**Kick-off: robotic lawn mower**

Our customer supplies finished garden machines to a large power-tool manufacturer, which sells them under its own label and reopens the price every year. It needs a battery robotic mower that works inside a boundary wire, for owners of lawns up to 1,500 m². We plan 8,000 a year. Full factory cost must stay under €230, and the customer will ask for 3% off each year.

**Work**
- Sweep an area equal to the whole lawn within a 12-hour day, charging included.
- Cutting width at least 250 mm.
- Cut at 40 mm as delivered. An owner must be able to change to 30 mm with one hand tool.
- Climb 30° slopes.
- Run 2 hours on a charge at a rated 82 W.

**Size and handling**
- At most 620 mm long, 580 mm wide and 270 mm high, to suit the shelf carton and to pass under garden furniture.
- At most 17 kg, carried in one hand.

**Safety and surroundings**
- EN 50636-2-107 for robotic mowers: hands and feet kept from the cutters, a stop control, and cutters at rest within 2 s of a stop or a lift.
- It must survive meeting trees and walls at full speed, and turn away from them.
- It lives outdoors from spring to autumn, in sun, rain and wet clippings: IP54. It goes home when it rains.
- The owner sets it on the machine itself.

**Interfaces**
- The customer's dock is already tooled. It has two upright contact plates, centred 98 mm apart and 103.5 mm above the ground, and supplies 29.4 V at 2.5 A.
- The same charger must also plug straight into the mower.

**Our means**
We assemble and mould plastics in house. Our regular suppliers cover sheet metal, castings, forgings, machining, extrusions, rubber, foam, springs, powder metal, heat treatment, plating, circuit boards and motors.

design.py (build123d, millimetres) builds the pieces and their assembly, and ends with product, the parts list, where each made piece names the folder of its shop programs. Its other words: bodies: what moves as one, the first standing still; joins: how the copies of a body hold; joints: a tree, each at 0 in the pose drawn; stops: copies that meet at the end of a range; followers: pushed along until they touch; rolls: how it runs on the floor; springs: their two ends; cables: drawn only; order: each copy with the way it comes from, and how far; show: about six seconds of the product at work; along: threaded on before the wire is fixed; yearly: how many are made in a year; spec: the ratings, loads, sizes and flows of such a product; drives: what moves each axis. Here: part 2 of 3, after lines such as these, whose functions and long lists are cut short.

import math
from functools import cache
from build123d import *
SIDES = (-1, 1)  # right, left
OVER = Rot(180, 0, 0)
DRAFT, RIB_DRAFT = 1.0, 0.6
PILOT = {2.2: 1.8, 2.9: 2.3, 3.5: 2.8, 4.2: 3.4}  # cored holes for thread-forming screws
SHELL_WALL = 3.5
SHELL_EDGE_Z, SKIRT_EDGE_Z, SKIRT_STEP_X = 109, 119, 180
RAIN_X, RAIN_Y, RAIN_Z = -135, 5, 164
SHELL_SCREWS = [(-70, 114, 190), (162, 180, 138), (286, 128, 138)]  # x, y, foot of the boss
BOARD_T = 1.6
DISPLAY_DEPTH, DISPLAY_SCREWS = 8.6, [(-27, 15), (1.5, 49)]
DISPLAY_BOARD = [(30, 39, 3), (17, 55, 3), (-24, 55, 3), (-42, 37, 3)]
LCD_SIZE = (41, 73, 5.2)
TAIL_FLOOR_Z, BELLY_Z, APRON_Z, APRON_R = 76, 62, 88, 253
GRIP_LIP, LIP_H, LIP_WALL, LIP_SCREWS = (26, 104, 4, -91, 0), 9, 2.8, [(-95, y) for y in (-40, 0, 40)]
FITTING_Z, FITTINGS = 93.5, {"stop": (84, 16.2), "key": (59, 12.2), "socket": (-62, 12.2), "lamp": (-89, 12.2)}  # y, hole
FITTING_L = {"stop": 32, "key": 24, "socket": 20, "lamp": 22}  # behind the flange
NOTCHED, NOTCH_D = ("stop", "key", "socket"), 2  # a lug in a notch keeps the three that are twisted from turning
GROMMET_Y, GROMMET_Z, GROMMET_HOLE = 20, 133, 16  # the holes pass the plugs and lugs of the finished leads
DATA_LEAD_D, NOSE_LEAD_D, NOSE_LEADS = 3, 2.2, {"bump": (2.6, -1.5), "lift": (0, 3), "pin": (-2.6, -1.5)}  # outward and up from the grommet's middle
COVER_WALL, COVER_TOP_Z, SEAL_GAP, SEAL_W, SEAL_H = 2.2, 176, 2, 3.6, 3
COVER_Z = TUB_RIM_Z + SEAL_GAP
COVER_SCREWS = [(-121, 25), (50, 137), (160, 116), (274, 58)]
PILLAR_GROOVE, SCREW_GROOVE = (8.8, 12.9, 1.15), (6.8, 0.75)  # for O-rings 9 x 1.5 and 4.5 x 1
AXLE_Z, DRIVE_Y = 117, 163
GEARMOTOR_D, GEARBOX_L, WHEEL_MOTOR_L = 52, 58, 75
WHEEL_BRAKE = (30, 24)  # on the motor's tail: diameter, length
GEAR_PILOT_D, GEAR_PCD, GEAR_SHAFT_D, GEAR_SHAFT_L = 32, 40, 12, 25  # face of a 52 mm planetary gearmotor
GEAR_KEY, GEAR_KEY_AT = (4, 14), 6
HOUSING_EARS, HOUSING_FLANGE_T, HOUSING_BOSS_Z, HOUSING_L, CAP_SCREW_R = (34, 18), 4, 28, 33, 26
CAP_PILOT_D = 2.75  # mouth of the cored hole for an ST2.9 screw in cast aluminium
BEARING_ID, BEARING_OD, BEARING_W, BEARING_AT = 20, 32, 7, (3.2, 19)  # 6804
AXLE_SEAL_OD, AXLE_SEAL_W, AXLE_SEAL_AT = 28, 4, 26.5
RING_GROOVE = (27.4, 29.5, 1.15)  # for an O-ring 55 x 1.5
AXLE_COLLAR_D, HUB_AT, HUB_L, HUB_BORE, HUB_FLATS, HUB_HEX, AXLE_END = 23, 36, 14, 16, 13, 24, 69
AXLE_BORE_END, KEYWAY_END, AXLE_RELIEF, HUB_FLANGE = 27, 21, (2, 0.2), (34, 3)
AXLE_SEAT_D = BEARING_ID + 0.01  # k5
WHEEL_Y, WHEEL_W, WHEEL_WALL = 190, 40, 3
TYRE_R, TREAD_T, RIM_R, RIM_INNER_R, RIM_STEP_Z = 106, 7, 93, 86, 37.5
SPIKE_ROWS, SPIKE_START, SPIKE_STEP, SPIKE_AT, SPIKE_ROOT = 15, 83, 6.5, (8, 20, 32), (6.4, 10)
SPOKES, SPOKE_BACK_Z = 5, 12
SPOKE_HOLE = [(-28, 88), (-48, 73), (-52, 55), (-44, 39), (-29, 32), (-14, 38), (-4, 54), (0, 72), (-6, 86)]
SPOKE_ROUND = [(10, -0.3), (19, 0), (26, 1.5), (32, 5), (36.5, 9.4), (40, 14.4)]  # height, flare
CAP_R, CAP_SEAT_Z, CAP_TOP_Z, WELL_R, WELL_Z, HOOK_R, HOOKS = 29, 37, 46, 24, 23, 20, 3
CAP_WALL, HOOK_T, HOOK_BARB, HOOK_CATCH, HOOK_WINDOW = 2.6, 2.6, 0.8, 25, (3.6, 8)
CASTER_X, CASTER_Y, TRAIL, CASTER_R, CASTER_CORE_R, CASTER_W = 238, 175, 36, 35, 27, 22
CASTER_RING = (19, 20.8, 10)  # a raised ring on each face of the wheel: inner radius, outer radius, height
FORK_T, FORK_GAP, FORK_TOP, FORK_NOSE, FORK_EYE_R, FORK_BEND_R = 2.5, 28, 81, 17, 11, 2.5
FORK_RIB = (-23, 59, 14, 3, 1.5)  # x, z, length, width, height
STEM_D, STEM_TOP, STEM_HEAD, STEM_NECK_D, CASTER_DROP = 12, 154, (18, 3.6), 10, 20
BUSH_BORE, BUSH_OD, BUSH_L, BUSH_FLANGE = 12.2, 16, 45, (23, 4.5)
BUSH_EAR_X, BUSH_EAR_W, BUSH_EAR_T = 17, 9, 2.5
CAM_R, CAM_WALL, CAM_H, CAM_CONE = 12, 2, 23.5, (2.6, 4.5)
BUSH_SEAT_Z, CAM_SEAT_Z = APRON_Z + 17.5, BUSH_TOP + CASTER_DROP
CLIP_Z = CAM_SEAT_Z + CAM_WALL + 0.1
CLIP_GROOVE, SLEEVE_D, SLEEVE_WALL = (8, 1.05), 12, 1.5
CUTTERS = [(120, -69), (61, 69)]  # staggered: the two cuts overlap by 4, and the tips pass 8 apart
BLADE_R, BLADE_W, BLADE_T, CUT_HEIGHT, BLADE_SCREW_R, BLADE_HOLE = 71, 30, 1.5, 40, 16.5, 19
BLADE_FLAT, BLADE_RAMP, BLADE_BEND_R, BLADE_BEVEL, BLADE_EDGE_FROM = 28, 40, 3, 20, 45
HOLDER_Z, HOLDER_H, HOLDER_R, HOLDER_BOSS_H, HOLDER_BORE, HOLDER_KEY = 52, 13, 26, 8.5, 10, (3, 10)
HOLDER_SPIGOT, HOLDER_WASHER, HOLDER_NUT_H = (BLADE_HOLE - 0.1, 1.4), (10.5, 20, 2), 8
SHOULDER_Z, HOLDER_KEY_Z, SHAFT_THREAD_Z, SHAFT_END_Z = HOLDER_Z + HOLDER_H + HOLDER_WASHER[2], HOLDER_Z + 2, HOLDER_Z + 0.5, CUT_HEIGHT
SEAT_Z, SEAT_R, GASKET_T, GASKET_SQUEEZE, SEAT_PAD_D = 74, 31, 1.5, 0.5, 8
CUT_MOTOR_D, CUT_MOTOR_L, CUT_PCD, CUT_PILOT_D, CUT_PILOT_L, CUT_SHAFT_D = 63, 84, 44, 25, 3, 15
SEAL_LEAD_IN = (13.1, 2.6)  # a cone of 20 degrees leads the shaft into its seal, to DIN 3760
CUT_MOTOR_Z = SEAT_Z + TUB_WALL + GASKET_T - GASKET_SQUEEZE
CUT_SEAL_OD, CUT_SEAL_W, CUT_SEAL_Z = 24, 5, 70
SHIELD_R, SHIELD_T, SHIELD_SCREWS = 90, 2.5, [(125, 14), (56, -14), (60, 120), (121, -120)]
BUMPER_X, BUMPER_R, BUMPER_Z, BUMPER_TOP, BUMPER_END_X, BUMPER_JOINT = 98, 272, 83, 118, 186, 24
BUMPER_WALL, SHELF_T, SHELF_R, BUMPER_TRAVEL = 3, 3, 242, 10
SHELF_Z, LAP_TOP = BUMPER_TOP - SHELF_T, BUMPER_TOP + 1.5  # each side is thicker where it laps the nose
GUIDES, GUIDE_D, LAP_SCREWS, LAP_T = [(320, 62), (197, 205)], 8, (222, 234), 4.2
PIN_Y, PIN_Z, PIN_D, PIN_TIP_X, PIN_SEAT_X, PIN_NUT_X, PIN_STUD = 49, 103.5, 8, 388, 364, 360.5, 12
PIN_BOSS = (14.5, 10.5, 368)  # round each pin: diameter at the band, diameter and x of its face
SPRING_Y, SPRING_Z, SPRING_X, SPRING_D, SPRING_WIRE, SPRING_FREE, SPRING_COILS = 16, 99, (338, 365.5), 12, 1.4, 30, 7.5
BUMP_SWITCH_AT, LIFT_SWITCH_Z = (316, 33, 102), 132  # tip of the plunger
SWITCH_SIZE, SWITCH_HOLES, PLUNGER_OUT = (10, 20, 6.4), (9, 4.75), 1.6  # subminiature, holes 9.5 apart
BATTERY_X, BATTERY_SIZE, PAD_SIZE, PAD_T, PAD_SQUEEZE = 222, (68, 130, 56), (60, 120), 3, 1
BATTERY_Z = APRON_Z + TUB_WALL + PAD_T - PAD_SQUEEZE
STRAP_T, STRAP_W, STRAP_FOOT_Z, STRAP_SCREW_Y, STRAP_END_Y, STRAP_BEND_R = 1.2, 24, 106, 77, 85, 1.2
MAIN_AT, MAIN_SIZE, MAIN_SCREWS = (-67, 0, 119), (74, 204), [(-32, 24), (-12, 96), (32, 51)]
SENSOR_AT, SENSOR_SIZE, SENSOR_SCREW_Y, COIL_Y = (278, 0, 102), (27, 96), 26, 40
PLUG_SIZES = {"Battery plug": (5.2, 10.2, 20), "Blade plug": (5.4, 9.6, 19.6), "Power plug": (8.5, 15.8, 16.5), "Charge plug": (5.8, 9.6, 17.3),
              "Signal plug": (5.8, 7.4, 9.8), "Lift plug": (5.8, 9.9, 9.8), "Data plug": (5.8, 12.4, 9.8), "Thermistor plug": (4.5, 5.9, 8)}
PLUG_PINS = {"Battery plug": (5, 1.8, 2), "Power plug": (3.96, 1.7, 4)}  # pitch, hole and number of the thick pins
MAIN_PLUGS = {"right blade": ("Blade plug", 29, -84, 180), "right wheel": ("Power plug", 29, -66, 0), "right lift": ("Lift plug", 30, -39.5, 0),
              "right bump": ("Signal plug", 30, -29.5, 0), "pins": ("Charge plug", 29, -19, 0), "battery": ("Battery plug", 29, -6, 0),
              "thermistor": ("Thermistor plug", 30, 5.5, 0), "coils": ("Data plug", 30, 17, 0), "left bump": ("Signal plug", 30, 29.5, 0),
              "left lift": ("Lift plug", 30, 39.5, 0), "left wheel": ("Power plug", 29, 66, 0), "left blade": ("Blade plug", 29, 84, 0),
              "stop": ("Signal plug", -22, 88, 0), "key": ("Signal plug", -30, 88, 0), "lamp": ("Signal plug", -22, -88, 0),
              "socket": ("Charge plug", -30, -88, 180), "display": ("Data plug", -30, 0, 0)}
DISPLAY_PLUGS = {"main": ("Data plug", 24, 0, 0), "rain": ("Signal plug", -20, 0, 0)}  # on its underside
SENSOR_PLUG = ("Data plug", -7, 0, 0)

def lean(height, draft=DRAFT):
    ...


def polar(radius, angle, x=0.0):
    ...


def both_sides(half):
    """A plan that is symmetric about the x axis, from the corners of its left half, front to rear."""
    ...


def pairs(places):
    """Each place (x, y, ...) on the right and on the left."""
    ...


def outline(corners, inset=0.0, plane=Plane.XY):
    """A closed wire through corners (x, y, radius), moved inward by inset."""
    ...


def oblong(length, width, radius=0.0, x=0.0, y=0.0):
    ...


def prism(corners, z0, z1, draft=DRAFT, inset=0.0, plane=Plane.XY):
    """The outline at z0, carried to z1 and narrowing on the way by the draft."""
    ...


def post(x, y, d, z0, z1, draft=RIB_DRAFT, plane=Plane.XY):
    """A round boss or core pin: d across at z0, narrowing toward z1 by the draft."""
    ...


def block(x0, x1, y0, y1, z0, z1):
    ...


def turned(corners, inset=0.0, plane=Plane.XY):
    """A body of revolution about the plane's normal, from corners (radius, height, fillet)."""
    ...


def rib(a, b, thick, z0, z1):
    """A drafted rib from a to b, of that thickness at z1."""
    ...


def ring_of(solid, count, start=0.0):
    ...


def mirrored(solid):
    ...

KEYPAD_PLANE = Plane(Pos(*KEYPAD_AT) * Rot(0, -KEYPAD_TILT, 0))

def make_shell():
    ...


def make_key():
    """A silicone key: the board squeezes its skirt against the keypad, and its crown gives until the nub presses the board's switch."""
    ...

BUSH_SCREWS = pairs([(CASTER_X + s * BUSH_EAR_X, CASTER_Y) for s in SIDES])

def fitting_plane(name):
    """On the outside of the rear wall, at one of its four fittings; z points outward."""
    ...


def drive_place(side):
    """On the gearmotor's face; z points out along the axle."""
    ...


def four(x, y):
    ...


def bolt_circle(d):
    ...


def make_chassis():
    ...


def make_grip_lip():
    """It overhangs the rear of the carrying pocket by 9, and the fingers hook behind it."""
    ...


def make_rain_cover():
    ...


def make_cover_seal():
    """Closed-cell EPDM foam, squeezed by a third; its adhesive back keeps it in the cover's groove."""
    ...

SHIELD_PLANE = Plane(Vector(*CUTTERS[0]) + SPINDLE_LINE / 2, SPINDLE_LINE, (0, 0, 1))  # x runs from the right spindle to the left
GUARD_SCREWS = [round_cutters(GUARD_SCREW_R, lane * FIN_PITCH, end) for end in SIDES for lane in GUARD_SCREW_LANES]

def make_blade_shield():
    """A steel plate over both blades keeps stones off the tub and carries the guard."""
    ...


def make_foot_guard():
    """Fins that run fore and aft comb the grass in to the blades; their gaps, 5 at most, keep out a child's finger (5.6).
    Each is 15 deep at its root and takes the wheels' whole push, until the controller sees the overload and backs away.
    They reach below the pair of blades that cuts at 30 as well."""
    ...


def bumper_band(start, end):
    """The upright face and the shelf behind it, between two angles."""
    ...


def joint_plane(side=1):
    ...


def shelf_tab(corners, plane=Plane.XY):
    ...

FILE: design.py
def guide_slot(x, y, play):
    """The post stands at the slot's rear end; the front end takes the impact."""
    with BuildPart() as slot:
        with BuildSketch(Plane.XY.offset(SHELF_Z)), Locations((x + BUMPER_TRAVEL / 2, y)):
            Rectangle(BUMPER_TRAVEL + GUIDE_D + 0.1, GUIDE_D + play)
            fillet(vertices(), 2.5)
        extrude(amount=SHELF_T)
    return slot.part


def spring_saddle():
    """A pad for the spring's front end, with two cheeks and a rib over it; it is open below, and slides down onto the spring."""
    front, top = SPRING_X[1], SHELF_Z + 1
    return [prism(oblong(2.6, SPRING_D + 5, 0, front + 1.3, SPRING_Y), top, BUMPER_Z + 3, 0.55, -lean(top - SPRING_Z, 0.55)),
            *(prism(oblong(4, 2, 0, front - 1, SPRING_Y + s * (SPRING_D / 2 + 1.2)), top, SPRING_Z - 4, RIB_DRAFT) for s in SIDES),
            prism(oblong(4, 2, 0, front - 1, SPRING_Y), top, SPRING_Z + SPRING_D / 2 + 0.2, RIB_DRAFT)]


def pin_boss():
    root, face, x = PIN_BOSS
    return turned([(0, PIN_SEAT_X - 0.5), (root / 2, PIN_SEAT_X - 0.5), (face / 2, x, 0.6), (0, x)], plane=Plane((0, PIN_Y, PIN_Z), z_dir=(1, 0, 0)))


def make_bumper_nose():
    (guide_x, guide_y), (finger_x, finger_y, finger_z) = GUIDES[0], BUMP_SWITCH_AT
    lap_z, root = SHELF_Z - LAP_T, LAP_SCREWS[0] - 10
    left = [shelf_tab(oblong(34, 20, 3, guide_x + 6, guide_y)), shelf_tab(oblong(32, 13, 1, finger_x + 12, finger_y)),
            prism(oblong(2.4, 10, 0, finger_x - 1.2, finger_y), finger_z, SHELF_Z + 1, -RIB_DRAFT),
            shelf_tab([(root, -18, 3), (SHELF_R + 3, -34), (SHELF_R + 3, -1), (root, -1)], joint_plane()),
            prism([(root, -7), (BUMPER_R - 2, -7), (BUMPER_R - 2, -1), (BUMPER_R - 7, -1), (BUMPER_R - 7, 15, 3), (root, 15, 3)], SHELF_Z, lap_z, plane=joint_plane()),
            *(post(u, 8, 6.2, lap_z + 1, SHELF_Z - 11, DRAFT, joint_plane()) for u in LAP_SCREWS),
            prism([(PIN_NUT_X, PIN_Y - 6.5), (PIN_NUT_X + 4.5, PIN_Y - 6.5), (PIN_NUT_X + 2.5, PIN_Y + 6.5), (PIN_NUT_X, PIN_Y + 6.5)], SHELF_Z + 1, PIN_Z - 8, 0.55, -0.08),
            pin_boss(), *spring_saddle()]
    holes = [guide_slot(guide_x, guide_y, 0.7), *(post(u, 8, PILOT[2.9], SHELF_Z, lap_z - 10, 0, joint_plane()) for u in LAP_SCREWS),
             post(PIN_Y, PIN_Z, 5.3, PIN_NUT_X - 2, PIN_TIP_X, 0, Plane.YZ), post(PIN_Y, PIN_Z, PIN_D + 0.2, PIN_SEAT_X, PIN_TIP_X, 0, Plane.YZ)]
    with BuildPart() as nose:
        add(bumper_band(-BUMPER_JOINT, BUMPER_JOINT))
        add([copy for solid in left for copy in mirrored(solid)])
        add([copy for solid in holes for copy in mirrored(solid)], mode=Mode.SUBTRACT)
    return nose.part


def end_relief():
    """The last few millimetres of the shelf are cut back, so that the band's end slides past the shell's corner."""
    rear, front = BUMPER_END_X - 1, SKIRT_STEP_X + BUMPER_TRAVEL + 1.5
    inside = lambda x: (x, math.sqrt((BUMPER_R - BUMPER_WALL + 0.5) ** 2 - (x - BUMPER_X) ** 2))
    return prism([(rear, 230), (front, 230), inside(front), inside(rear)], SHELL_EDGE_Z - 2, BUMPER_TOP + 1, -RIB_DRAFT)


def make_bumper_left():
    (guide_x, guide_y), (pillar_x, pillar_y, _), root = GUIDES[1], SHELL_SCREWS[2], LAP_SCREWS[0] - 7
    with BuildPart() as side:
        add(bumper_band(BUMPER_JOINT, 80))
        add([shelf_tab(oblong(38, 34, 3, guide_x + 5, guide_y + 7)), prism([(root, 1), (SHELF_R + 8, 1), (SHELF_R + 5, 36), (root, 15, 3)], SHELF_Z, LAP_TOP, plane=joint_plane())])
        add(prism(oblong(100, 600, 0, BUMPER_END_X - 50), BUMPER_Z - 1, BUMPER_TOP + 1, -0.55), mode=Mode.SUBTRACT)
        add(end_relief(), mode=Mode.SUBTRACT)
        add(post(pillar_x + BUMPER_TRAVEL, pillar_y, 18, SHELF_Z, LAP_TOP, -DRAFT), mode=Mode.SUBTRACT)  # room for the shell's front pillar
        add([guide_slot(guide_x, guide_y, 1.8), *(post(u, 8, 3.2, SHELF_Z, LAP_TOP, -DRAFT, joint_plane()) for u in LAP_SCREWS)], mode=Mode.SUBTRACT)
    return side.part


def make_bumper_right():
    with BuildPart() as side:
        add(make_bumper_left())
        mirror(about=Plane.XZ, mode=Mode.REPLACE)
    return side.part


def make_charging_pin():
    """The shoulder is z = 0; an M5 stud points to -z."""
    with BuildPart() as pin:
        with BuildSketch(Plane.XZ):
            Polygon((0, -PIN_STUD), (2, -PIN_STUD), (2.5, 0.5 - PIN_STUD), (2.5, 0), (PIN_D / 2, 0), (PIN_D / 2, PIN_TIP_X - PIN_SEAT_X), (0, PIN_TIP_X - PIN_SEAT_X), align=None)
        revolve(axis=Axis.Z)
        fillet(pin.edges().group_by(Axis.Z)[-1], 1)
    return pin.part


def make_bumper_spring():
    with BuildPart() as spring:
        with BuildSketch():
            Circle(SPRING_D / 2)
            Circle(SPRING_D / 2 - SPRING_WIRE, mode=Mode.SUBTRACT)
        extrude(amount=SPRING_X[1] - SPRING_X[0])
    return spring.part


# ---------------------------------------------------------------- drive wheel
def spoke_hole(wall):
    """One opening between two swept spokes, flaring toward the face so that the spokes are round."""
    points = [Vector(*p) for p in SPOKE_HOLE]
    normals = [(points[(k + 1) % len(points)] - points[k - 1]).normalized().cross(Vector(0, 0, 1)) for k in range(len(points))]
    rings = []
    for z, flare in SPOKE_ROUND:
        grow, z = flare + wall * (1 - flare / 30), z - wall * flare / 16 - (wall > 0 and flare < 0)
        rings.append(Wire([Edge.make_spline([p + n * grow + Vector(0, 0, z) for p, n in zip(points, normals)], periodic=True, parameters=list(range(len(points) + 1)))]))
    return Solid.make_loft(rings) & post(0, 0, 2 * (RIM_INNER_R + wall), WHEEL_W + 1, SPOKE_BACK_Z - (0 if wall else 1), RIB_DRAFT)


def hexagon(across):
    return [polar(across / math.sqrt(3), 60 * k) for k in range(6)]


@cache
def wheel_outside():
    seat = TYRE_R - TREAD_T
    face = [(0, 0), (seat, 0), (seat - lean(RIM_STEP_Z, RIB_DRAFT), RIM_STEP_Z, 1), (RIM_R, RIM_STEP_Z), (RIM_R, WHEEL_W - 0.5), (RIM_INNER_R + 0.3, WHEEL_W - 0.5, 1.5), (RIM_INNER_R + 0.2, 31.5),
            (55, 37.5, 150), (CAP_R + 0.4, 39), (CAP_R + 0.3, CAP_SEAT_Z), (WELL_R + 0.3, CAP_SEAT_Z), (WELL_R, WELL_Z), (0, WELL_Z)]
    with BuildPart() as body:
        add(turned(face))
        add(ring_of(spoke_hole(0), SPOKES), mode=Mode.SUBTRACT)
        with BuildSketch(Plane.XY.offset(SPOKE_BACK_Z - 1)):
            Polygon(*hexagon(HUB_HEX + 0.15), align=None)
        extrude(amount=WELL_Z, mode=Mode.SUBTRACT)
        with BuildSketch(Plane.XY.offset(WELL_Z)), PolarLocations(HOOK_R + HOOK_WINDOW[0] / 2, HOOKS, 30):
            Rectangle(*HOOK_WINDOW)
        extrude(amount=-WHEEL_WALL - 1, mode=Mode.SUBTRACT)
    return body.part


@cache
def wheel_inside():
    """The hollow back of the wheel, less the walls of the openings, the hub's socket and the ribs."""
    rim, floor = TYRE_R - TREAD_T - WHEEL_WALL, WELL_Z - WHEEL_WALL
    back = [(0, -1), (rim, -1), (rim - lean(RIM_STEP_Z, RIB_DRAFT), RIM_STEP_Z - 2.5), (RIM_INNER_R + 3.6, RIM_STEP_Z - 2.5), (RIM_INNER_R + 3.4, 27.9), (55, 34.5, 147), (CAP_R + 3, 35.8),
            (CAP_R + 2, CAP_SEAT_Z - 2.6), (WELL_R + 2.9, CAP_SEAT_Z - 2.6), (WELL_R + 2.6, floor), (HUB_HEX / 2 + 4.6, floor), (HUB_HEX / 2 + 4.4, SPOKE_BACK_Z), (0, SPOKE_BACK_Z)]
    with BuildPart() as room:
        add(turned(back))
        add(ring_of(spoke_hole(WHEEL_WALL), SPOKES), mode=Mode.SUBTRACT)
        add(ring_of(rib((RIM_INNER_R + 1.5, 0), (rim + 1, 0), 1.6, WHEEL_W, SPOKE_BACK_Z + 1), SPOKES, 111), mode=Mode.SUBTRACT)
        add(ring_of(rib((HUB_HEX / 2 + 3, 0), (WELL_R + 2, 0), 1.8, floor + 1, SPOKE_BACK_Z + 1), 6), mode=Mode.SUBTRACT)
    return room.part


def make_wheel():
    with BuildPart() as wheel:
        add(wheel_outside())
        add(wheel_inside(), mode=Mode.SUBTRACT)
    return wheel.part


def spike_angles():
    return [(SPIKE_START + row * 360 / SPIKE_ROWS + k * SPIKE_STEP, z) for row in range(SPIKE_ROWS) for k, z in enumerate(SPIKE_AT)]


def make_tyre():
    seat = TYRE_R - TREAD_T
    section = [(seat, 0), (TYRE_R, 0, 1.5), (TYRE_R, WHEEL_W, 2), (RIM_R + 0.2, WHEEL_W, 0.8), (RIM_R + 0.2, RIM_STEP_Z), (seat - lean(RIM_STEP_Z, RIB_DRAFT), RIM_STEP_Z, 1)]
    with BuildPart() as tyre:
        add(turned(section))
        add([prism(oblong(*SPIKE_ROOT, y=z), TYRE_R - 1, AXLE_Z, 7, plane=Plane.YZ).rotate(Axis.Z, angle) for angle, z in spike_angles()])
    return tyre.part


def make_hub_cap():
    """A dome with three hooks that snap through the floor of the wheel's well; their sloping catches let go when it is prised off."""
    catch, rim, barb, slope = WELL_Z - WHEEL_WALL, WHEEL_W, HOOK_BARB, lean(1, HOOK_CATCH)
    hook = [(HOOK_R - 0.1, rim + 2.5), (HOOK_R + 0.1, catch + 0.1 * slope), (HOOK_R - barb, catch - barb * slope), (HOOK_R - barb, catch - 0.8), (HOOK_R + 0.9, catch - 3.6),
            (HOOK_R + HOOK_T - 0.1, catch - 3.6), (HOOK_R + HOOK_T + 0.2, rim + 2.5)]
    with BuildPart() as cap:
        with BuildSketch(Plane.XZ):
            with BuildLine():
                TangentArc((0, CAP_TOP_Z), (CAP_R - 0.2, rim), tangent=(1, 0))
                Polyline((CAP_R - 0.2, rim), (CAP_R, CAP_SEAT_Z), (CAP_R - 2, CAP_SEAT_Z), (CAP_R - 2.2, rim - 1.9))
                TangentArc((0, CAP_TOP_Z - CAP_WALL), (CAP_R - 2.2, rim - 1.9), tangent=(1, 0))
                Line((0, CAP_TOP_Z - CAP_WALL), (0, CAP_TOP_Z))
            make_face()
        revolve(axis=Axis.Z)
        add(ring_of(prism(hook, -4, 4, 0, plane=Plane.XZ) & prism(oblong(20, 7.4, 0, HOOK_R), rim + 2.2, catch - 4, RIB_DRAFT), HOOKS, 30))
    return cap.part


# ---------------------------------------------------------------- drive: axis z, from the gearmotor's face
def hub_bore(play):
    with BuildSketch() as bore:
        Circle(HUB_BORE / 2 + play)
        Rectangle(HUB_BORE + 2, HUB_FLATS + 2 * play, mode=Mode.INTERSECT)
    return bore.sketch


def make_wheel_hub():
    with BuildPart() as hub:
        with BuildSketch():
            Circle(HUB_FLANGE[0] / 2)
        extrude(amount=HUB_FLANGE[1])
        with BuildSketch():
            RegularPolygon(HUB_HEX / 2, 6, major_radius=False)
        extrude(amount=HUB_L)
        extrude(hub_bore(0.05), amount=HUB_L, mode=Mode.SUBTRACT)
    return hub.part


def axle_profile():
    """Radius and height along the outside, from the motor's end to the M12 thread."""
    seat, collar, hub, start, flats = AXLE_SEAT_D / 2, AXLE_COLLAR_D / 2, HUB_BORE / 2, BEARING_AT[0] + 0.3, HUB_AT + HUB_L - 0.5
    relief = lambda r, z, way: [(r - AXLE_RELIEF[1], z), (r - AXLE_RELIEF[1], z + way * AXLE_RELIEF[0]), (r, z + way * AXLE_RELIEF[0])][::way]
    return [(seat - 0.5, start), (seat, start + 0.5), *relief(seat, BEARING_AT[0] + BEARING_W, -1), (collar, BEARING_AT[0] + BEARING_W), (collar, BEARING_AT[1]), *relief(seat, BEARING_AT[1], 1),
            (seat, HUB_AT - 1.5), (seat - 0.5, HUB_AT), *relief(hub, HUB_AT, 1), (hub, flats - 0.5), (hub - 0.5, flats), (4.7, flats), (4.7, flats + 3), (6, flats + 4.3), (6, AXLE_END - 1.3), (4.7, AXLE_END)]


def make_axle():
    bore, start = GEAR_SHAFT_D / 2 + 0.01, axle_profile()[0][1]
    with BuildPart() as axle:
        with BuildSketch(Plane.XZ):
            Polygon(*axle_profile(), (0, AXLE_END), (0, AXLE_BORE_END + 2.2), (bore, AXLE_BORE_END), (bore, start + 0.5), (bore + 0.5, start), align=None)
        revolve(axis=Axis.Z)
        with BuildSketch(Plane.XY.offset(HUB_AT)), Locations(*((0, s * (HUB_FLATS / 2 + 2)) for s in SIDES)):
            Rectangle(HUB_BORE, 4)
        extrude(amount=HUB_L, mode=Mode.SUBTRACT)
        add(block(0, GEAR_SHAFT_D / 2 + 1.8, -GEAR_KEY[0] / 2, GEAR_KEY[0] / 2, 0, KEYWAY_END), mode=Mode.SUBTRACT)  # keyway to DIN 6885
    return axle.part


def housing_bore():
    """Pilot and bearing seats in one bore, then the oil seal's seat and its lip."""
    seat, seal, shoulder = BEARING_OD / 2, AXLE_SEAL_OD / 2, BEARING_AT[1] + BEARING_W
    return [(seat + 0.5, 0), (seat, 0.5), (seat, shoulder), (seal + 0.4, shoulder), (seal, shoulder + 0.4), (seal, AXLE_SEAL_AT + AXLE_SEAL_W), (11.5, AXLE_SEAL_AT + AXLE_SEAL_W), (11.5, HOUSING_L)]


def housing_casting(stock=0.0):
    """The outside of the axle housing, with that much stock on its flange."""
    ears = [(*polar(math.hypot(*HOUSING_EARS) + 7.5, math.degrees(math.atan2(v * 1.13, u))), 6) for u, v in (four(*HOUSING_EARS)[k] for k in (3, 1, 0, 2))]
    with BuildPart() as body:
        add([prism(ears, -stock, HOUSING_FLANGE_T, 2, -lean(stock, 2)), post(0, 0, 64 + 2 * lean(stock, 2), -stock, HOUSING_FLANGE_T, 2)])
        add(turned([(0, 1), (20, 1), (19.3, HOUSING_BOSS_Z), (15.2, HOUSING_BOSS_Z, 0.6), (15, HOUSING_L), (0, HOUSING_L)]))
        add([post(u, v, 9.6, HOUSING_BOSS_Z, 1, -1.5) for u, v in bolt_circle(GEAR_PCD)] + [post(s * CAP_SCREW_R, 0, 6.4, HOUSING_BOSS_Z - 8, 1, -1.5) for s in SIDES])
        add(prism(oblong(2 * CAP_SCREW_R, 2.5), HOUSING_BOSS_Z - 9, 1, -1.5))
        fillet(body.faces().filter_by(Axis.Z).filter_by_position(Axis.Z, HOUSING_FLANGE_T - 0.1, HOUSING_FLANGE_T + 0.1)[0].inner_wires()[0].edges(), 0.8)
    return body.part


def housing_pins():
    """Cast holes: four for the ears, two for the end cap's screws."""
    return [post(u, v, 4.6, -1, HOUSING_FLANGE_T + 1, -2) for u, v in four(*HOUSING_EARS)] + [post(s * CAP_SCREW_R, 0, CAP_PILOT_D, HOUSING_BOSS_Z - 8, HOUSING_BOSS_Z - 16.5, 1.5) for s in SIDES]


def make_axle_housing():
    with BuildPart() as housing:
        add(housing_casting())
        add(housing_pins(), mode=Mode.SUBTRACT)
        with BuildSketch(Plane.XZ):
            Polygon((0, 0), *housing_bore(), (0, HOUSING_L), align=None)
            with Locations((RING_GROOVE[0], 0)):
                Rectangle(RING_GROOVE[1] - RING_GROOVE[0], RING_GROOVE[2], align=Align.MIN)
        revolve(axis=Axis.Z, mode=Mode.SUBTRACT)
        with Locations(*((u, v, HOUSING_BOSS_Z) for u, v in bolt_circle(GEAR_PCD))):
            Hole(5.5 / 2)
    return housing.part


def end_cap_body(wall):
    foot, top = HOUSING_BOSS_Z - 8, HOUSING_L + 2.3
    with BuildPart() as body:
        add(post(0, 0, 65 - 2 * wall, foot - bool(wall), top - wall, 2))
        add([prism(oblong(14, 7, 3, s * (CAP_SCREW_R + 3.5)), foot + 2 - wall, top + 1, -2, -wall) for s in SIDES], mode=Mode.SUBTRACT)
    return body.part


def make_end_cap():
    """A nylon cup that keeps grass off the oil seal and the gearmotor's screws."""
    with BuildPart() as cap:
        add(end_cap_body(0))
        add(end_cap_body(2), mode=Mode.SUBTRACT)
        with Locations((0, 0, HOUSING_L + 3)):
            Hole(BEARING_ID / 2 + 0.5)
            with Locations(*((s * CAP_SCREW_R, 0) for s in SIDES)):
                Hole(1.6)
    return cap.part


# ---------------------------------------------------------------- caster: the stem is the z axis, the wheel trails to -x
def fork_leg():
    """One leg seen from the side, up to where the bend starts."""
    bend = FORK_TOP - FORK_T - FORK_BEND_R
    return [(FORK_NOSE, bend), (-TRAIL - FORK_EYE_R, bend), (-TRAIL - FORK_EYE_R, CASTER_R - FORK_EYE_R - 0.5, FORK_EYE_R - 1), (-TRAIL + 5, CASTER_R - FORK_EYE_R - 0.5, FORK_EYE_R - 1), (FORK_NOSE, bend - 5, 4)]


def make_caster_fork():
    inner, outer, bend = FORK_GAP / 2, FORK_GAP / 2 + FORK_T, FORK_TOP - FORK_T - FORK_BEND_R
    x, z, length, width, high = FORK_RIB
    with BuildPart() as fork:
        with BuildSketch(Plane.YZ.offset(FORK_NOSE)):
            with Locations((0, FORK_TOP - 20)):
                RectangleRounded(2 * outer, 40, FORK_BEND_R + FORK_T)
                RectangleRounded(2 * inner, 40 - 2 * FORK_T, FORK_BEND_R, mode=Mode.SUBTRACT)
            with Locations((0, bend - 20)):
                Rectangle(50, 40, mode=Mode.SUBTRACT)
        extrude(amount=-FORK_NOSE - TRAIL - FORK_EYE_R)
        add(mirrored(prism(fork_leg(), inner, outer, 0, plane=Plane.XZ)))
        add(mirrored(prism(oblong(width, length, 1.4, x, z), outer + high, outer, -45, plane=Plane.XZ)))  # a stiffening rib in each leg
        add(mirrored(prism(oblong(width, length, 1.4, x, z), inner + high, inner, -45, plane=Plane.XZ)), mode=Mode.SUBTRACT)
        with Locations((0, 0, FORK_TOP)):
            Hole(STEM_D / 2 + 0.05)
        with Locations(Pos(-TRAIL, 0, CASTER_R) * Rot(90, 0, 0)):
            Hole(4.2)
    return fork.part


def stem_profile():
    under, r = FORK_TOP - FORK_T, STEM_D / 2
    return [(0, under - STEM_HEAD[1]), (STEM_HEAD[0] / 2 - 0.5, under - STEM_HEAD[1]), (STEM_HEAD[0] / 2, under - STEM_HEAD[1] + 0.5), (STEM_HEAD[0] / 2, under), (r, under), (r, CAM_SEAT_Z),
            (STEM_NECK_D / 2, CAM_SEAT_Z), (STEM_NECK_D / 2, STEM_TOP - 0.5), (STEM_NECK_D / 2 - 0.5, STEM_TOP), (0, STEM_TOP)]


def make_caster_stem():
    """Its neck carries the lift cam and the clip."""
    with BuildPart() as stem:
        with BuildSketch(Plane.XZ):
            Polygon(*stem_profile(), align=None)
            with Locations((CLIP_GROOVE[0] / 2, CLIP_Z)):
                Rectangle(2, CLIP_GROOVE[1], align=Align.MIN, mode=Mode.SUBTRACT)  # groove for DIN 6799 - 8
        revolve(axis=Axis.Z)
    return stem.part


def cam_body(wall):
    top, foot, (narrow, high) = CAM_SEAT_Z + CAM_WALL, CAM_SEAT_Z + CAM_WALL - CAM_H, CAM_CONE
    knee = CAM_R - lean(CAM_H - high, RIB_DRAFT)
    return turned([(0, foot), (CAM_R - wall, foot), (knee - wall, top - high - 0.3 * wall), (knee - narrow - 0.6 * wall, top - wall), (0, top - wall)])


def make_lift_cam():
    """A bell on the stem's neck. It keeps dirt out of the bush and ends the drop on it; its cone lets the lift switch open after 14 of the 20."""
    with BuildPart() as cam:
        add(cam_body(0))
        add(cam_body(CAM_WALL), mode=Mode.SUBTRACT)
        with Locations((0, 0, STEM_TOP)):
            Hole(STEM_NECK_D / 2 + 0.1)
    return cam.part


def bush_body():
    """The seat tapers as the tub's does and wedges in it; a screw through each ear holds it there. It is longer than the trail, so that a dropped stem slides back under load."""
    flange, thick = BUSH_FLANGE
    root = BUSH_OD / 2 + 0.02
    with BuildPart() as body:
        add(turned([(0, 0), (flange / 2 - 0.1, 0), (flange / 2, thick - BUSH_EAR_T), (flange / 2, thick), (root, thick), (root - lean(BUSH_L - thick - 2, RIB_DRAFT), BUSH_L - 2), (root - 0.8, BUSH_L), (0, BUSH_L)]))
        add(prism(oblong(2 * BUSH_EAR_X + BUSH_EAR_W, BUSH_EAR_W, 3), thick - BUSH_EAR_T, thick))
        with Locations(*((s * BUSH_EAR_X, 0, thick) for s in SIDES)):
            Hole(1.7)
    return body.part


def make_caster_bush():
    with BuildPart() as bush:
        add(bush_body())
        with Locations(OVER):
            CounterSinkHole(BUSH_BORE / 2, BUSH_BORE / 2 + 0.5, counter_sink_angle=90)
    return bush.part


def make_caster_wheel():
    """Axis z; a hub, a web and a rim with a bead that keys the tyre."""
    bore, hub, rim = SLEEVE_D / 2 + 0.15, FORK_GAP / 2 - 0.5, CASTER_W / 2
    inner, outer, high = CASTER_RING
    half = [(bore + 0.12, hub), (9.2, hub), (9.5, 1.6), (inner - 0.2, 1.6), (inner, high), (outer, high), (outer + 0.2, 1.6),
            (CASTER_CORE_R - 3.2, 1.6), (CASTER_CORE_R - 2.9, rim), (CASTER_CORE_R - 0.2, rim), (CASTER_CORE_R, 1.5), (CASTER_CORE_R + 1.5, 1.2)]
    with BuildPart() as wheel:
        with BuildSketch(Plane.XZ):
            Polygon((bore, 0), *half, *((r, -z) for r, z in half[::-1]), align=None)
        revolve(axis=Axis.Z)
    return wheel.part


def caster_tread():
    return turned([(CASTER_CORE_R - 1, -CASTER_W / 2), (CASTER_R - 0.5, -CASTER_W / 2, 4), (CASTER_R + 0.05, 0, 50), (CASTER_R - 0.5, CASTER_W / 2, 4), (CASTER_CORE_R - 1, CASTER_W / 2)])


def make_caster_tyre():
    with BuildPart() as tyre:
        add(caster_tread())
        add(make_caster_wheel(), mode=Mode.SUBTRACT)
    return tyre.part


def make_caster_sleeve():
    with BuildPart() as sleeve:
        Cylinder(SLEEVE_D / 2, FORK_GAP)
        Hole(SLEEVE_D / 2 - SLEEVE_WALL)
    return sleeve.part


# ---------------------------------------------------------------- cutter: the spindle is the z axis; the blades turn clockwise from above, which tightens their nuts
def holder_casting(stock=0.0):
    """A disc with a slinger rim, a hub, two screw bosses and a spigot that centres the blade."""
    with BuildPart() as body:
        add(turned([(0, -stock), (HOLDER_R, -stock), (HOLDER_R - 0.2, 7), (HOLDER_R - 2, 7), (HOLDER_R - 2.3, 3.5, 0.8), (10.2, 3.5, 1), (9.8, HOLDER_H), (0, HOLDER_H)]))
        add([post(s * BLADE_SCREW_R, 0, 9.6, HOLDER_BOSS_H, 1, -2) for s in SIDES])
        add(post(0, 0, HOLDER_SPIGOT[0] + 2 * stock, -HOLDER_SPIGOT[1] - stock, 1, -3 * bool(stock)))
    return body.part


def make_blade_holder():
    with BuildPart() as holder:
        add(holder_casting())
        with Locations((0, 0, HOLDER_H)):
            CounterSinkHole(HOLDER_BORE / 2 + 0.01, HOLDER_BORE / 2 + 0.4, counter_sink_angle=90)
            with Locations(*((s * BLADE_SCREW_R, 0) for s in SIDES)):
                Hole(2.5)  # M5
        add(block(0, HOLDER_BORE / 2 + 1.4, -HOLDER_KEY[0] / 2, HOLDER_KEY[0] / 2, -HOLDER_SPIGOT[1], HOLDER_H), mode=Mode.SUBTRACT)  # keyway to DIN 6885
    return holder.part

def bent_strip(middle, thick, radius):
    """The section of a strip bent along its middle line (x, z), with that inner radius."""
    points = [Vector(*p) for p in middle]
    ways = [(b - a).normalized() for a, b in zip(points, points[1:])]
    faces = []
    for hand in (1, -1):
        face = []
        for p, a, b in zip(points, ways[:1] + ways, ways + ways[-1:]):
            at = p + Vector(-a.Y - b.Y, a.X + b.X) * (hand * thick / 2 / (1 + a.dot(b)))
            face.append((at.X, at.Y, 0 if a is b else radius + thick * (hand * a.cross(b).Z < 0)))
        faces += face[::hand]
    return faces


def blade_line():
    high, low = HOLDER_Z - BLADE_T / 2, CUT_HEIGHT + BLADE_T / 2
    half = [(BLADE_FLAT, high), (BLADE_FLAT + (high - low) / math.tan(math.radians(BLADE_RAMP)), low), (BLADE_R, low)]
    return [(-x, z) for x, z in half[::-1]] + half


def make_blade():
    """Stepped down to cut at 40 (the kit's other pair, left out with the dock and the charger, cuts at 30); the leading edge of each end is ground from above."""
    edge = [(-BLADE_W / 2, CUT_HEIGHT), (-BLADE_W / 2, CUT_HEIGHT + 2), (2 / math.tan(math.radians(BLADE_BEVEL)) - BLADE_W / 2, CUT_HEIGHT + 2)]
    with BuildPart() as blade:
        add(prism(bent_strip(blade_line(), BLADE_T, BLADE_BEND_R), -BLADE_W / 2, BLADE_W / 2, 0, plane=Plane.XZ))
        add(post(0, 0, 2 * BLADE_R - 0.02, CUT_HEIGHT - 1, HOLDER_Z + 1, 0), mode=Mode.INTERSECT)
        add(ring_of(prism(edge, BLADE_EDGE_FROM, BLADE_R + 1, 0, plane=Plane.YZ), 2), mode=Mode.SUBTRACT)
        with Locations((0, 0, HOLDER_Z)):
            Hole(BLADE_HOLE / 2)
            with Locations(*((s * BLADE_SCREW_R, 0) for s in SIDES)):
                Hole(2.65)
    return blade.part


def make_motor_gasket():
    """Closed-cell foam: 250 N squeeze it by a third, and the motor then stands on the tub's four pads."""
    with BuildPart() as gasket:
        with BuildSketch():
            Circle(CUT_MOTOR_D / 2)
            Circle(CUT_PILOT_D / 2 + 0.5, mode=Mode.SUBTRACT)
            with Locations(*bolt_circle(CUT_PCD)):
                Circle(SEAT_PAD_D / 2 + 0.25, mode=Mode.SUBTRACT)
        extrude(amount=GASKET_T)
    return gasket.part


# ---------------------------------------------------------------- battery mounting and boards
def strap_line():
    leg, top, foot = BATTERY_SIZE[1] / 2 + 0.5 + STRAP_T / 2, BATTERY_Z + BATTERY_SIZE[2] + STRAP_T / 2, STRAP_FOOT_Z + STRAP_T / 2
    half = [(leg, top), (leg, foot), (STRAP_END_Y, foot)]
    return [(-y, z) for y, z in half[::-1]] + half


def make_battery_strap():
    with BuildPart() as strap:
        add(prism(bent_strip(strap_line(), STRAP_T, STRAP_BEND_R), -STRAP_W / 2, STRAP_W / 2, 0, plane=Plane.YZ))
        fillet([e for e in strap.edges().filter_by(Axis.Z) if abs(e.center().Y) > STRAP_END_Y - 0.1], 3)
        with Locations(*((0, s * STRAP_SCREW_Y, STRAP_FOOT_Z) for s in SIDES)):
            Hole(2.4)
    return strap.part


def make_battery_pad():
    with BuildPart() as pad:
        with BuildSketch():
            RectangleRounded(*PAD_SIZE, 4)
        extrude(amount=PAD_T)
    return pad.part


def bare_board(corners, holes, d):
    with BuildPart() as board:
        with BuildSketch():
            add(Face(outline(corners)))
            with Locations(*holes):
                Circle(d / 2, mode=Mode.SUBTRACT)
        extrude(amount=BOARD_T)
    return board.part


BOARDS = {"main": (oblong(*MAIN_SIZE, 3), pairs(MAIN_SCREWS), 3.8), "display": (both_sides(DISPLAY_BOARD), pairs(DISPLAY_SCREWS), 2.5),
          "sensor": (oblong(*SENSOR_SIZE, 3), pairs([(0, SENSOR_SCREW_Y)]), 3.2)}


def make_main_board():
    with BuildPart() as board:
        add(bare_board(*BOARDS["main"]))
        for thick, (pitch, d, pins) in PLUG_PINS.items():
            with Locations(*(Pos(x, y) * Rot(0, 0, turn) for kind, x, y, turn in MAIN_PLUGS.values() if kind == thick)), GridLocations(0, pitch, 1, pins):
                Hole(d / 2)
    return board.part


def make_display_board():
    return bare_board(*BOARDS["display"])


def make_sensor_board():
    return bare_board(*BOARDS["sensor"])


# ---------------------------------------------------------------- bought parts
def spun(*profile):
    """A round bought part, from its half section (radius, height)."""
    with BuildPart() as part:
        with BuildSketch(Plane.XZ):
            Polygon(*profile, align=None)
        revolve(axis=Axis.Z)
    return part.part


def make_ring(bore, outside, thick):
    return spun((bore / 2, 0), (outside / 2, 0), (outside / 2, thick), (bore / 2, thick))


def make_screw(d, length, head, high, drive, point=0.0):
    """Pan head with a cross, socket cap or button head with a key of that size, or a hexagon head; point: the taper of a thread-forming screw."""
    r, crown = d / 2, {"cross": 0.63, "button": 0.4}.get(drive[0], 0.9)
    with BuildPart() as screw:
        add(spun((0, -length), (0.1 * d if point else 0.38 * d, -length), (r, (point or 0.12 * d) - length), (r, 0), (0, 0)))
        if drive[0] == "hexagon":
            add(prism(hexagon(head), 0, high, 0))
        else:
            add(spun((0, 0), (head / 2, 0), (head / 2, high * min(crown, 0.58 + 0.32 * (crown > 0.8))), (head / 2 * crown, high), (0, high)))
            with BuildSketch(Plane.XY.offset(high)):
                if drive[0] == "cross":
                    Rectangle(0.9 * d, 0.22 * d)
                    Rectangle(0.22 * d, 0.9 * d)
                else:
                    RegularPolygon(drive[1] / 2, 6, major_radius=False)
            extrude(amount=-0.55 * high, mode=Mode.SUBTRACT)
    return screw.part


def make_tapping_screw(d, length, head=None):
    return make_screw(d, length, head or 1.9 * d, 0.83 * d if head is None else 2.6, ("cross",), 0.8 * d)


def make_nut(d, across, high, collar=0.0, flange=0.0):
    with BuildPart() as nut:
        with BuildSketch():
            RegularPolygon(across / 2, 6, major_radius=False)
        extrude(amount=high)
        if collar:
            add(Solid.make_cone(0.47 * across, 0.4 * across, collar, Plane.XY.offset(high)))
        if flange:
            add(spun((0, 0), (flange / 2, 0), (flange / 2, 1.2), (across / 2 - 0.2, 2.2), (0, 2.2)))
        Hole(d / 2)
    return nut.part


def make_parallel_key(side, length):
    with BuildPart() as key:
        with BuildSketch(Plane.YZ), Locations((0, length / 2)):
            SlotOverall(length, side - 0.02, rotation=90)
        extrude(amount=side)
    return key.part


def key_seat(side, length, radius, z):
    """A parallel key's place, sunk 0.6 of its height into a shaft."""
    return Pos(radius - 0.6 * side, 0, z) * make_parallel_key(side, length)


def make_gearmotor():
    """Three planetary stages and a brushed motor in one case, with a spring brake on its tail; the face is z = 0."""
    r, tail, pilot, (brake, long) = GEARMOTOR_D / 2, -GEARBOX_L - WHEEL_MOTOR_L, GEAR_PILOT_D / 2 - 0.02, WHEEL_BRAKE
    with BuildPart() as case:
        add(spun((0, tail - long), (brake / 2 - 1, tail - long), (brake / 2, tail - long + 1), (brake / 2, tail), (r - 2, tail), (r - 0.5, tail + 1.5), (r - 0.5, -GEARBOX_L), (r, -GEARBOX_L), (r, 9 - GEARBOX_L), (r - 0.4, 9.4 - GEARBOX_L), (r, 9.8 - GEARBOX_L),
                 (r, -14.8), (r - 0.4, -14.4), (r, -14), (r, 0), (pilot, 0), (pilot, 2.7), (pilot - 0.4, 3.1), (14, 3.1), (14, 2), (GEAR_SHAFT_D / 2 + 0.03, 2), (GEAR_SHAFT_D / 2 + 0.03, -18), (0, -18)))
        add(block(-7, 7, brake / 2 - 2, 19, tail - 7, tail))  # terminal block of motor and brake
        with Locations(*bolt_circle(GEAR_PCD)):
            Hole(2.5, 10)
    return case.part


def make_gearmotor_shaft():
    r = GEAR_SHAFT_D / 2
    with BuildPart() as shaft:
        add(spun((0, -18), (r, -18), (r, GEAR_SHAFT_L - 0.5), (r - 0.5, GEAR_SHAFT_L), (0, GEAR_SHAFT_L)))
        add(key_seat(*GEAR_KEY, r, GEAR_KEY_AT), mode=Mode.SUBTRACT)
    return shaft.part


def make_blade_motor():
    """Can, magnets and end shields; the face is z = 0 and the shaft points down."""
    r, pilot, bore = CUT_MOTOR_D / 2, CUT_PILOT_D / 2, CUT_SHAFT_D / 2 + 0.03
    with BuildPart() as motor:
        add(spun((bore, -CUT_PILOT_L), (pilot - 0.4, -CUT_PILOT_L), (pilot, 0.4 - CUT_PILOT_L), (pilot, 0), (r, 0), (r, 10), (r - 0.5, 10.5), (r - 0.5, CUT_MOTOR_L - 14.5), (r, CUT_MOTOR_L - 14), (r, CUT_MOTOR_L - 2), (r - 2, CUT_MOTOR_L),
                 (12, CUT_MOTOR_L), (11, CUT_MOTOR_L + 4), (0, CUT_MOTOR_L + 4), (0, CUT_MOTOR_L - 2), (bore, CUT_MOTOR_L - 2), (bore, CUT_MOTOR_L - 15), (20.5, CUT_MOTOR_L - 15), (20.5, 13), (bore, 13)))
        add(block(-r - 4, 2 - r, -6, 6, CUT_MOTOR_L - 12, CUT_MOTOR_L - 3))  # terminal block
        add([post(u, v, 4, -1, 9, 0) for u, v in bolt_circle(CUT_PCD)], mode=Mode.SUBTRACT)
    return motor.part


def make_blade_rotor():
    """Armature and shaft, with a lead-in for the seal, a keyed seat and an M8 end."""
    r, seat, (land, cone) = CUT_SHAFT_D / 2, HOLDER_BORE / 2, SEAL_LEAD_IN
    end, step, shoulder = (z - CUT_MOTOR_Z for z in (SHAFT_END_Z, SHAFT_THREAD_Z, SHOULDER_Z))
    with BuildPart() as rotor:
        add(spun((0, end), (3.3, end), (4, end + 0.7), (4, step), (seat - 0.4, step), (seat, step + 0.4), (seat, shoulder), (land / 2, shoulder), (r, shoulder + cone), (r, 13.05), (9, 13.05), (9, 15), (20, 15),
                 (20, CUT_MOTOR_L - 28), (11, CUT_MOTOR_L - 26), (11, CUT_MOTOR_L - 15.05), (r, CUT_MOTOR_L - 15.05), (r, CUT_MOTOR_L - 3), (0, CUT_MOTOR_L - 3)))
        add(key_seat(*HOLDER_KEY, seat, HOLDER_KEY_Z - CUT_MOTOR_Z), mode=Mode.SUBTRACT)
    return rotor.part


def make_oil_seal(shaft, outside, width):
    """Its rubber case is 0.3 over the bore, as DIN 3760 has it."""
    lip, case = shaft / 2, (outside + 0.3) / 2
    return spun((lip + 0.6, 0), (case, 0), (case, width), (case - 1.2, width), (case - 1.2, 1.2), (lip + 1.6, 1.2), (lip + 1.6, width - 0.8), (lip, width - 0.8), (lip, width - 1.6))


def make_o_ring(bore, cord=1.5):
    with BuildPart() as ring:
        Torus((bore + cord) / 2, cord / 2)
    return ring.part


def make_e_clip():
    with BuildPart() as clip:
        with BuildSketch():
            Circle(16 / 2)
            Circle(CLIP_GROOVE[0] / 2, mode=Mode.SUBTRACT)
            Polygon((0, 3.3), (3, 3.3), (9, 3.6), (9, -3.6), (3, -3.3), (0, -3.3), align=None, mode=Mode.SUBTRACT)
        extrude(amount=1)
    return clip.part


def make_microswitch():
    deep, wide, thick = SWITCH_SIZE
    with BuildPart() as switch:
        add(block(PLUNGER_OUT, PLUNGER_OUT + deep, -wide / 2, wide / 2, 0, thick))
        add(block(PLUNGER_OUT + deep, PLUNGER_OUT + deep + 3, -8, 8, 1, thick - 1))  # potted terminals
        add(post(0, thick / 2, 3.6, 0, 7.1, 0, Plane.YZ), mode=Mode.SUBTRACT)
        with Locations(*((SWITCH_HOLES[0], s * SWITCH_HOLES[1], thick) for s in SIDES)):
            Hole(1.2)
    return switch.part


def make_plunger():
    with BuildPart() as plunger:
        add(turned([(0, 0), (1.75, 0, 1.4), (1.75, 6), (0, 6)], plane=Plane((0, 0, SWITCH_SIZE[2] / 2), z_dir=(1, 0, 0))))
    return plunger.part


def panel_body(thread, flange, length):
    """Half section of a panel fitting behind its flange, from the axis outward."""
    return (0, -length), (thread / 2 - 2, -length), (thread / 2 - 2, 4 - length), (thread / 2 - 0.4, 4 - length), (thread / 2 - 0.4, -10), (thread / 2, -10), (thread / 2, 0), (flange / 2, 0)


def fitting_lug(name):
    """Under the flange; it stands in the notch of the wall's hole."""
    return post(0, FITTINGS[name][1] / 2, NOTCH_D - 0.2, 0.5, -3, 0)


def make_stop_switch():
    with BuildPart() as switch:
        add(spun(*panel_body(16, 21, FITTING_L["stop"]), (10.5, 3), (8, 10), (4.05, 10), (4.05, -4), (0, -4)))
        add(fitting_lug("stop"))
    return switch.part


def make_stop_button():
    with BuildPart() as button:
        add(turned([(0, 0), (4, 0), (4, 16), (11.5, 16), (11.5, 23, 2.5), (0, 24.5)]))
    return button.part


def make_key_switch():
    with BuildPart() as switch:
        add(spun(*panel_body(12, 16, FITTING_L["key"]), (8, 11), (6.5, 13), (4.5, 13), (4.5, 12.4), (0, 12.4)))
        add(fitting_lug("key"))
        add(block(-0.8, 0.8, -3, 3, 4, 13), mode=Mode.SUBTRACT)
    return switch.part


def make_socket():
    with BuildPart() as socket:
        add(spun(*panel_body(12, 17, FITTING_L["socket"]), (8.5, 2), (6, 2), (6, 11), (4.5, 11), (4.5, 2), (0, 2)))
        add(fitting_lug("socket"))
    return socket.part


def make_socket_cap():
    with BuildPart() as cap:
        add(spun((6, 2.5), (8.5, 2.5), (8.5, 16), (3, 17), (3, 27), (0, 27), (0, 11), (6, 11)))
        add([post(*polar(8.9, 30 * k), 1.6, 3.5, 14, 0) for k in range(12)], mode=Mode.SUBTRACT)
    return cap.part


def make_lamp():
    return spun(*panel_body(12, 18, FITTING_L["lamp"]), (9, 7), (7.5, 10), (5.5, 10), (4.5, 8.5), (3, 10), (0, 10.8))


def make_grommet(wall, d, bores):
    """A rubber plug with a bore for each lead. It is slit from each bore to its rim and laid round the finished leads; the wall's hole squeezes the slits shut, as drawn."""
    neck = GROMMET_HOLE / 2 + 0.4
    with BuildPart() as grommet:
        add(spun((0, -1), (neck - 2.5, -1), (neck - 2.5, -wall - 2), (neck - 0.6, -wall - 2), (neck + 0.6, -wall), (neck, -wall), (neck, 0), (neck + 1.6, 0), (neck + 0.6, 2), (0, 2)))
        with Locations(*((-up, aside, 2) for aside, up in bores)):
            Hole(d / 2)
    return grommet.part


def make_ring_lug(d):
    """The crimp barrel points along +x."""
    with BuildPart() as lug:
        with BuildSketch():
            Circle(d / 2 + 1.7)
            Rectangle(d / 2 + 8, 3, align=(Align.MIN, Align.CENTER))
            Circle(d / 2 + 0.1, mode=Mode.SUBTRACT)
        extrude(amount=0.6)
        add(block(d / 2 + 3.5, d / 2 + 8, -1.5, 1.5, 0, 3))
    return lug.part


def make_plug(kind):
    """A keyed plug in its header, with the latch on its +x side."""
    deep, wide, high = PLUG_SIZES[kind]
    with BuildPart() as plug:
        Box(deep, wide, 0.6 * high, align=(Align.CENTER, Align.CENTER, Align.MIN))
        Box(deep - 1.6, wide - 1.2, high, align=(Align.CENTER, Align.CENTER, Align.MIN))
        add(block(0, deep / 2, -1.5, 1.5, 0, 0.85 * high))
    return plug.part


def make_battery():
    with BuildPart() as pack:
        Box(*BATTERY_SIZE, align=(Align.CENTER, Align.CENTER, Align.MIN))
        fillet(pack.edges().filter_by(Axis.Z), 9)
        fillet(pack.faces().sort_by(Axis.Z)[-1].edges(), 2)
    return pack.part


def make_lcd():
    with BuildPart() as lcd:
        Box(*LCD_SIZE, align=(Align.CENTER, Align.CENTER, Align.MIN))
    return lcd.part


def make_coil():
    return spun((0, 0), (5, 0), (5, 2), (4.5, 2.2), (4.5, 9.8), (5, 10), (5, 12), (0, 12))


# ---------------------------------------------------------------- places
DRIVES = [drive_place(s) for s in SIDES]
WHEELS = [at * Pos(0, 0, WHEEL_Y - DRIVE_Y) for at in DRIVES]
CASTERS = [Pos(CASTER_X, s * CASTER_Y) * Rot(0, 0, 180) for s in SIDES]
CASTER_AXLES = [at * Pos(-TRAIL, 0, CASTER_R) * Rot(-90 * s, 0, 0) * OVER for at, s in zip(CASTERS, SIDES)]  # z points outboard
SPINDLES = [Pos(x, y) for x, y in CUTTERS]
KEYPAD_PLACE = KEYPAD_PLANE.location
DISPLAY_PLACE = KEYPAD_PLACE * Pos(0, 0, -DISPLAY_DEPTH - BOARD_T)
FITTING_PLACES = {name: fitting_plane(name).location for name in FITTINGS}
PIN_PLACES = [Pos(PIN_NUT_X, s * PIN_Y, PIN_Z) * Rot(0, -90, 0) for s in SIDES]  # z points inward
PIN_LUGS = [at * Pos(0, 0, 2.5) * Rot(0, 0, -55 * s) for at, s in zip(PIN_PLACES, SIDES)]
RAIN_PLACES = [Pos(RAIN_X, s * RAIN_Y, RAIN_Z - SHELL_WALL) * Rot(0, 0, 90 * s) * OVER for s in SIDES]
PLUGS = {name: (kind, Pos(*MAIN_AT) * Pos(x, y, BOARD_T) * Rot(0, 0, turn)) for name, (kind, x, y, turn) in MAIN_PLUGS.items()}
PLUGS |= {name: (kind, DISPLAY_PLACE * Pos(x, y) * OVER * Rot(0, 0, turn)) for name, (kind, x, y, turn) in DISPLAY_PLUGS.items()}
PLUGS["sensor"] = (SENSOR_PLUG[0], Pos(*SENSOR_AT) * Pos(*SENSOR_PLUG[1:3], BOARD_T))
LUG_T, GUIDE_HEAD, SEALING_RING_T = 0.6, 13, 1

if __name__ == "__main__":
    wheel, tyre, hub_cap, hub, axle, housing, end_cap = make_wheel(), make_tyre(), make_hub_cap(), make_wheel_hub(), make_axle(), make_axle_housing(), make_end_cap()
    fork, stem, bush, caster_wheel, caster_tyre, sleeve = make_caster_fork(), make_caster_stem(), make_caster_bush(), make_caster_wheel(), make_caster_tyre(), make_caster_sleeve()
    lift_cam, holder_washer = make_lift_cam(), make_ring(*HOLDER_WASHER)
    holder, blade, gasket, pin, spring, key = make_blade_holder(), make_blade(), make_motor_gasket(), make_charging_pin(), make_bumper_spring(), make_key()
    gearmotor, gear_shaft, blade_motor, rotor = make_gearmotor(), make_gearmotor_shaft(), make_blade_motor(), make_blade_rotor()
    inner_ring, outer_ring, o_ring, pillar_ring = make_ring(BEARING_ID, 23.8, BEARING_W), make_ring(24.4, BEARING_OD, BEARING_W), make_o_ring(55), make_o_ring(9)
    axle_seal, cutter_seal = make_oil_seal(BEARING_ID, AXLE_SEAL_OD, AXLE_SEAL_W), make_oil_seal(CUT_SHAFT_D, CUT_SEAL_OD, CUT_SEAL_W)
    axle_key, blade_key = make_parallel_key(*GEAR_KEY), make_parallel_key(*HOLDER_KEY)
    switch, plunger, coil, clip, wall_grommet = make_microswitch(), make_plunger(), make_coil(), make_e_clip(), make_grommet(3, NOSE_LEAD_D, NOSE_LEADS.values())
    plugs = {kind: make_plug(kind) for kind in PLUG_SIZES}
    long_screw, short_screw, guide_screw = make_tapping_screw(4.2, 16), make_tapping_screw(4.2, 13), make_tapping_screw(4.2, 13, GUIDE_HEAD)
    board_screw, lap_screw, small_screw = make_tapping_screw(3.5, 9.5), make_tapping_screw(2.9, 13), make_tapping_screw(2.9, 9.5)
    switch_screw, display_screw = make_tapping_screw(2.2, 13), make_tapping_screw(2.2, 6.5)
    gear_screw, motor_screw = make_screw(5, 35, 8.5, 3.5, ("socket", 3)), make_screw(4, 12, 9.4, 2.2, ("button", 2.5))
    flange_nut, sealing_ring, screw_ring = make_nut(8, 13, HOLDER_NUT_H, flange=17.9), make_ring(5.5, 8, SEALING_RING_T), make_o_ring(4.5, 1)
    blade_screw, caster_bolt, electrode = make_screw(5, 10, 9.5, 2.75, ("button", 3)), make_screw(8, 45, 13, 5.3, ("hexagon",)), make_screw(3, 8, 5.6, 2.4, ("cross",))
    wheel_nut, lock_nut, pin_nut, rain_nut, panel_nut = make_nut(12, 18, 10.8, 3.6), make_nut(8, 13, 6.8, 2.4), make_nut(5, 8, 2.5), make_nut(3, 5.5, 2.4), make_nut(12, 15, 3)
    wheel_washer, thrust_washer, pin_lug, rain_lug = make_ring(13, 37, 3), make_ring(13, 24, 2.5), make_ring_lug(5), make_ring_lug(3)
    assembly = Compound(children=[
        Location() * make_chassis(),  # Chassis-1
        Location() * make_shell(),  # Shell-1
        Location() * make_rain_cover(),  # Rain cover-1
        Location() * make_cover_seal(),  # Cover seal-1
        *[Pos(x, y, foot - COVER_WALL - PILLAR_GROOVE[2] / 2) * pillar_ring for x, y, foot in pairs(SHELL_SCREWS[:1])],  # Pillar O-ring
        SHIELD_PLANE.location * Pos(0, 0, BELLY_Z - SHIELD_T) * make_blade_shield(),  # Blade shield-1
        Location() * make_foot_guard(),  # Foot guard-1
        *[Pos(x, y, BELLY_Z) * short_screw for x, y in GUARD_SCREWS],  # Guard screw
        Location() * make_grip_lip(),  # Grip lip-1
        *[Pos(x, y, TAIL_FLOOR_Z - LIP_WALL) * OVER * short_screw for x, y in LIP_SCREWS],  # Lip screw
        *[Pos(x, y, foot - 3 - COVER_WALL * (x < 0)) * OVER * long_screw for x, y, foot in pairs(SHELL_SCREWS)],  # Shell screw
        *[Pos(x, y, COVER_Z + COVER_WALL) * short_screw for x, y in pairs(COVER_SCREWS)],  # Cover screw
        *[Pos(x, y, COVER_Z + COVER_WALL - SCREW_GROOVE[1] / 2) * screw_ring for x, y in pairs(COVER_SCREWS)],  # Screw O-ring
        *[Pos(x, y, BELLY_Z - SHIELD_T) * OVER * short_screw for x, y in SHIELD_SCREWS],  # Shield screw
        *[at * wheel for at in WHEELS],  # Wheel
        *[at * tyre for at in WHEELS],  # Tyre
        *[at * hub_cap for at in WHEELS],  # Hub cap
        *[at * Pos(0, 0, HUB_AT) * hub for at in DRIVES],  # Wheel hub
        *[at * Pos(0, 0, HUB_AT + HUB_L) * wheel_washer for at in DRIVES],  # Wheel washer
        *[at * Pos(0, 0, HUB_AT + HUB_L + 3) * wheel_nut for at in DRIVES],  # Wheel nut
        *[at * axle for at in DRIVES],  # Axle
        *[at * housing for at in DRIVES],  # Axle housing
        *[at * end_cap for at in DRIVES],  # End cap
        *[at * Pos(0, 0, z) * inner_ring for at in DRIVES for z in BEARING_AT],  # Bearing inner ring
        *[at * Pos(0, 0, z) * outer_ring for at in DRIVES for z in BEARING_AT],  # Bearing outer ring
        *[at * Pos(0, 0, AXLE_SEAL_AT + AXLE_SEAL_W) * OVER * axle_seal for at in DRIVES],  # Axle seal
        *[at * Pos(0, 0, RING_GROOVE[2] / 2) * o_ring for at in DRIVES],  # Housing O-ring
        *[at * gearmotor for at in DRIVES],  # Wheel gearmotor
        *[at * gear_shaft for at in DRIVES],  # Gearmotor shaft
        *[at * Pos(GEAR_SHAFT_D / 2 - 0.6 * GEAR_KEY[0], 0, GEAR_KEY_AT) * axle_key for at in DRIVES],  # Axle key
        *[at * Pos(u, v, HOUSING_BOSS_Z) * sealing_ring for at in DRIVES for u, v in bolt_circle(GEAR_PCD)],  # Sealing ring
        *[at * Pos(u, v, HOUSING_BOSS_Z + SEALING_RING_T) * gear_screw for at in DRIVES for u, v in bolt_circle(GEAR_PCD)],  # Gearmotor screw
        *[at * Pos(u, v, HOUSING_FLANGE_T) * short_screw for at in DRIVES for u, v in four(*HOUSING_EARS)],  # Housing screw
        *[at * Pos(s * CAP_SCREW_R, 0, HOUSING_BOSS_Z - 6) * small_screw for at in DRIVES for s in SIDES],  # End cap screw
        *[at * fork for at in CASTERS],  # Caster fork
        *[at * stem for at in CASTERS],  # Caster stem
        *[at * Pos(0, 0, FORK_TOP) * thrust_washer for at in CASTERS],  # Thrust washer
        *[at * Pos(0, 0, APRON_Z - BUSH_FLANGE[1]) * bush for at in CASTERS],  # Caster bush
        *[Pos(x, y, APRON_Z - BUSH_EAR_T) * OVER * small_screw for x, y in BUSH_SCREWS],  # Bush screw
        *[at * lift_cam for at in CASTERS],  # Lift cam
        *[at * Pos(0, 0, CLIP_Z) * clip for at in CASTERS],  # Stem clip
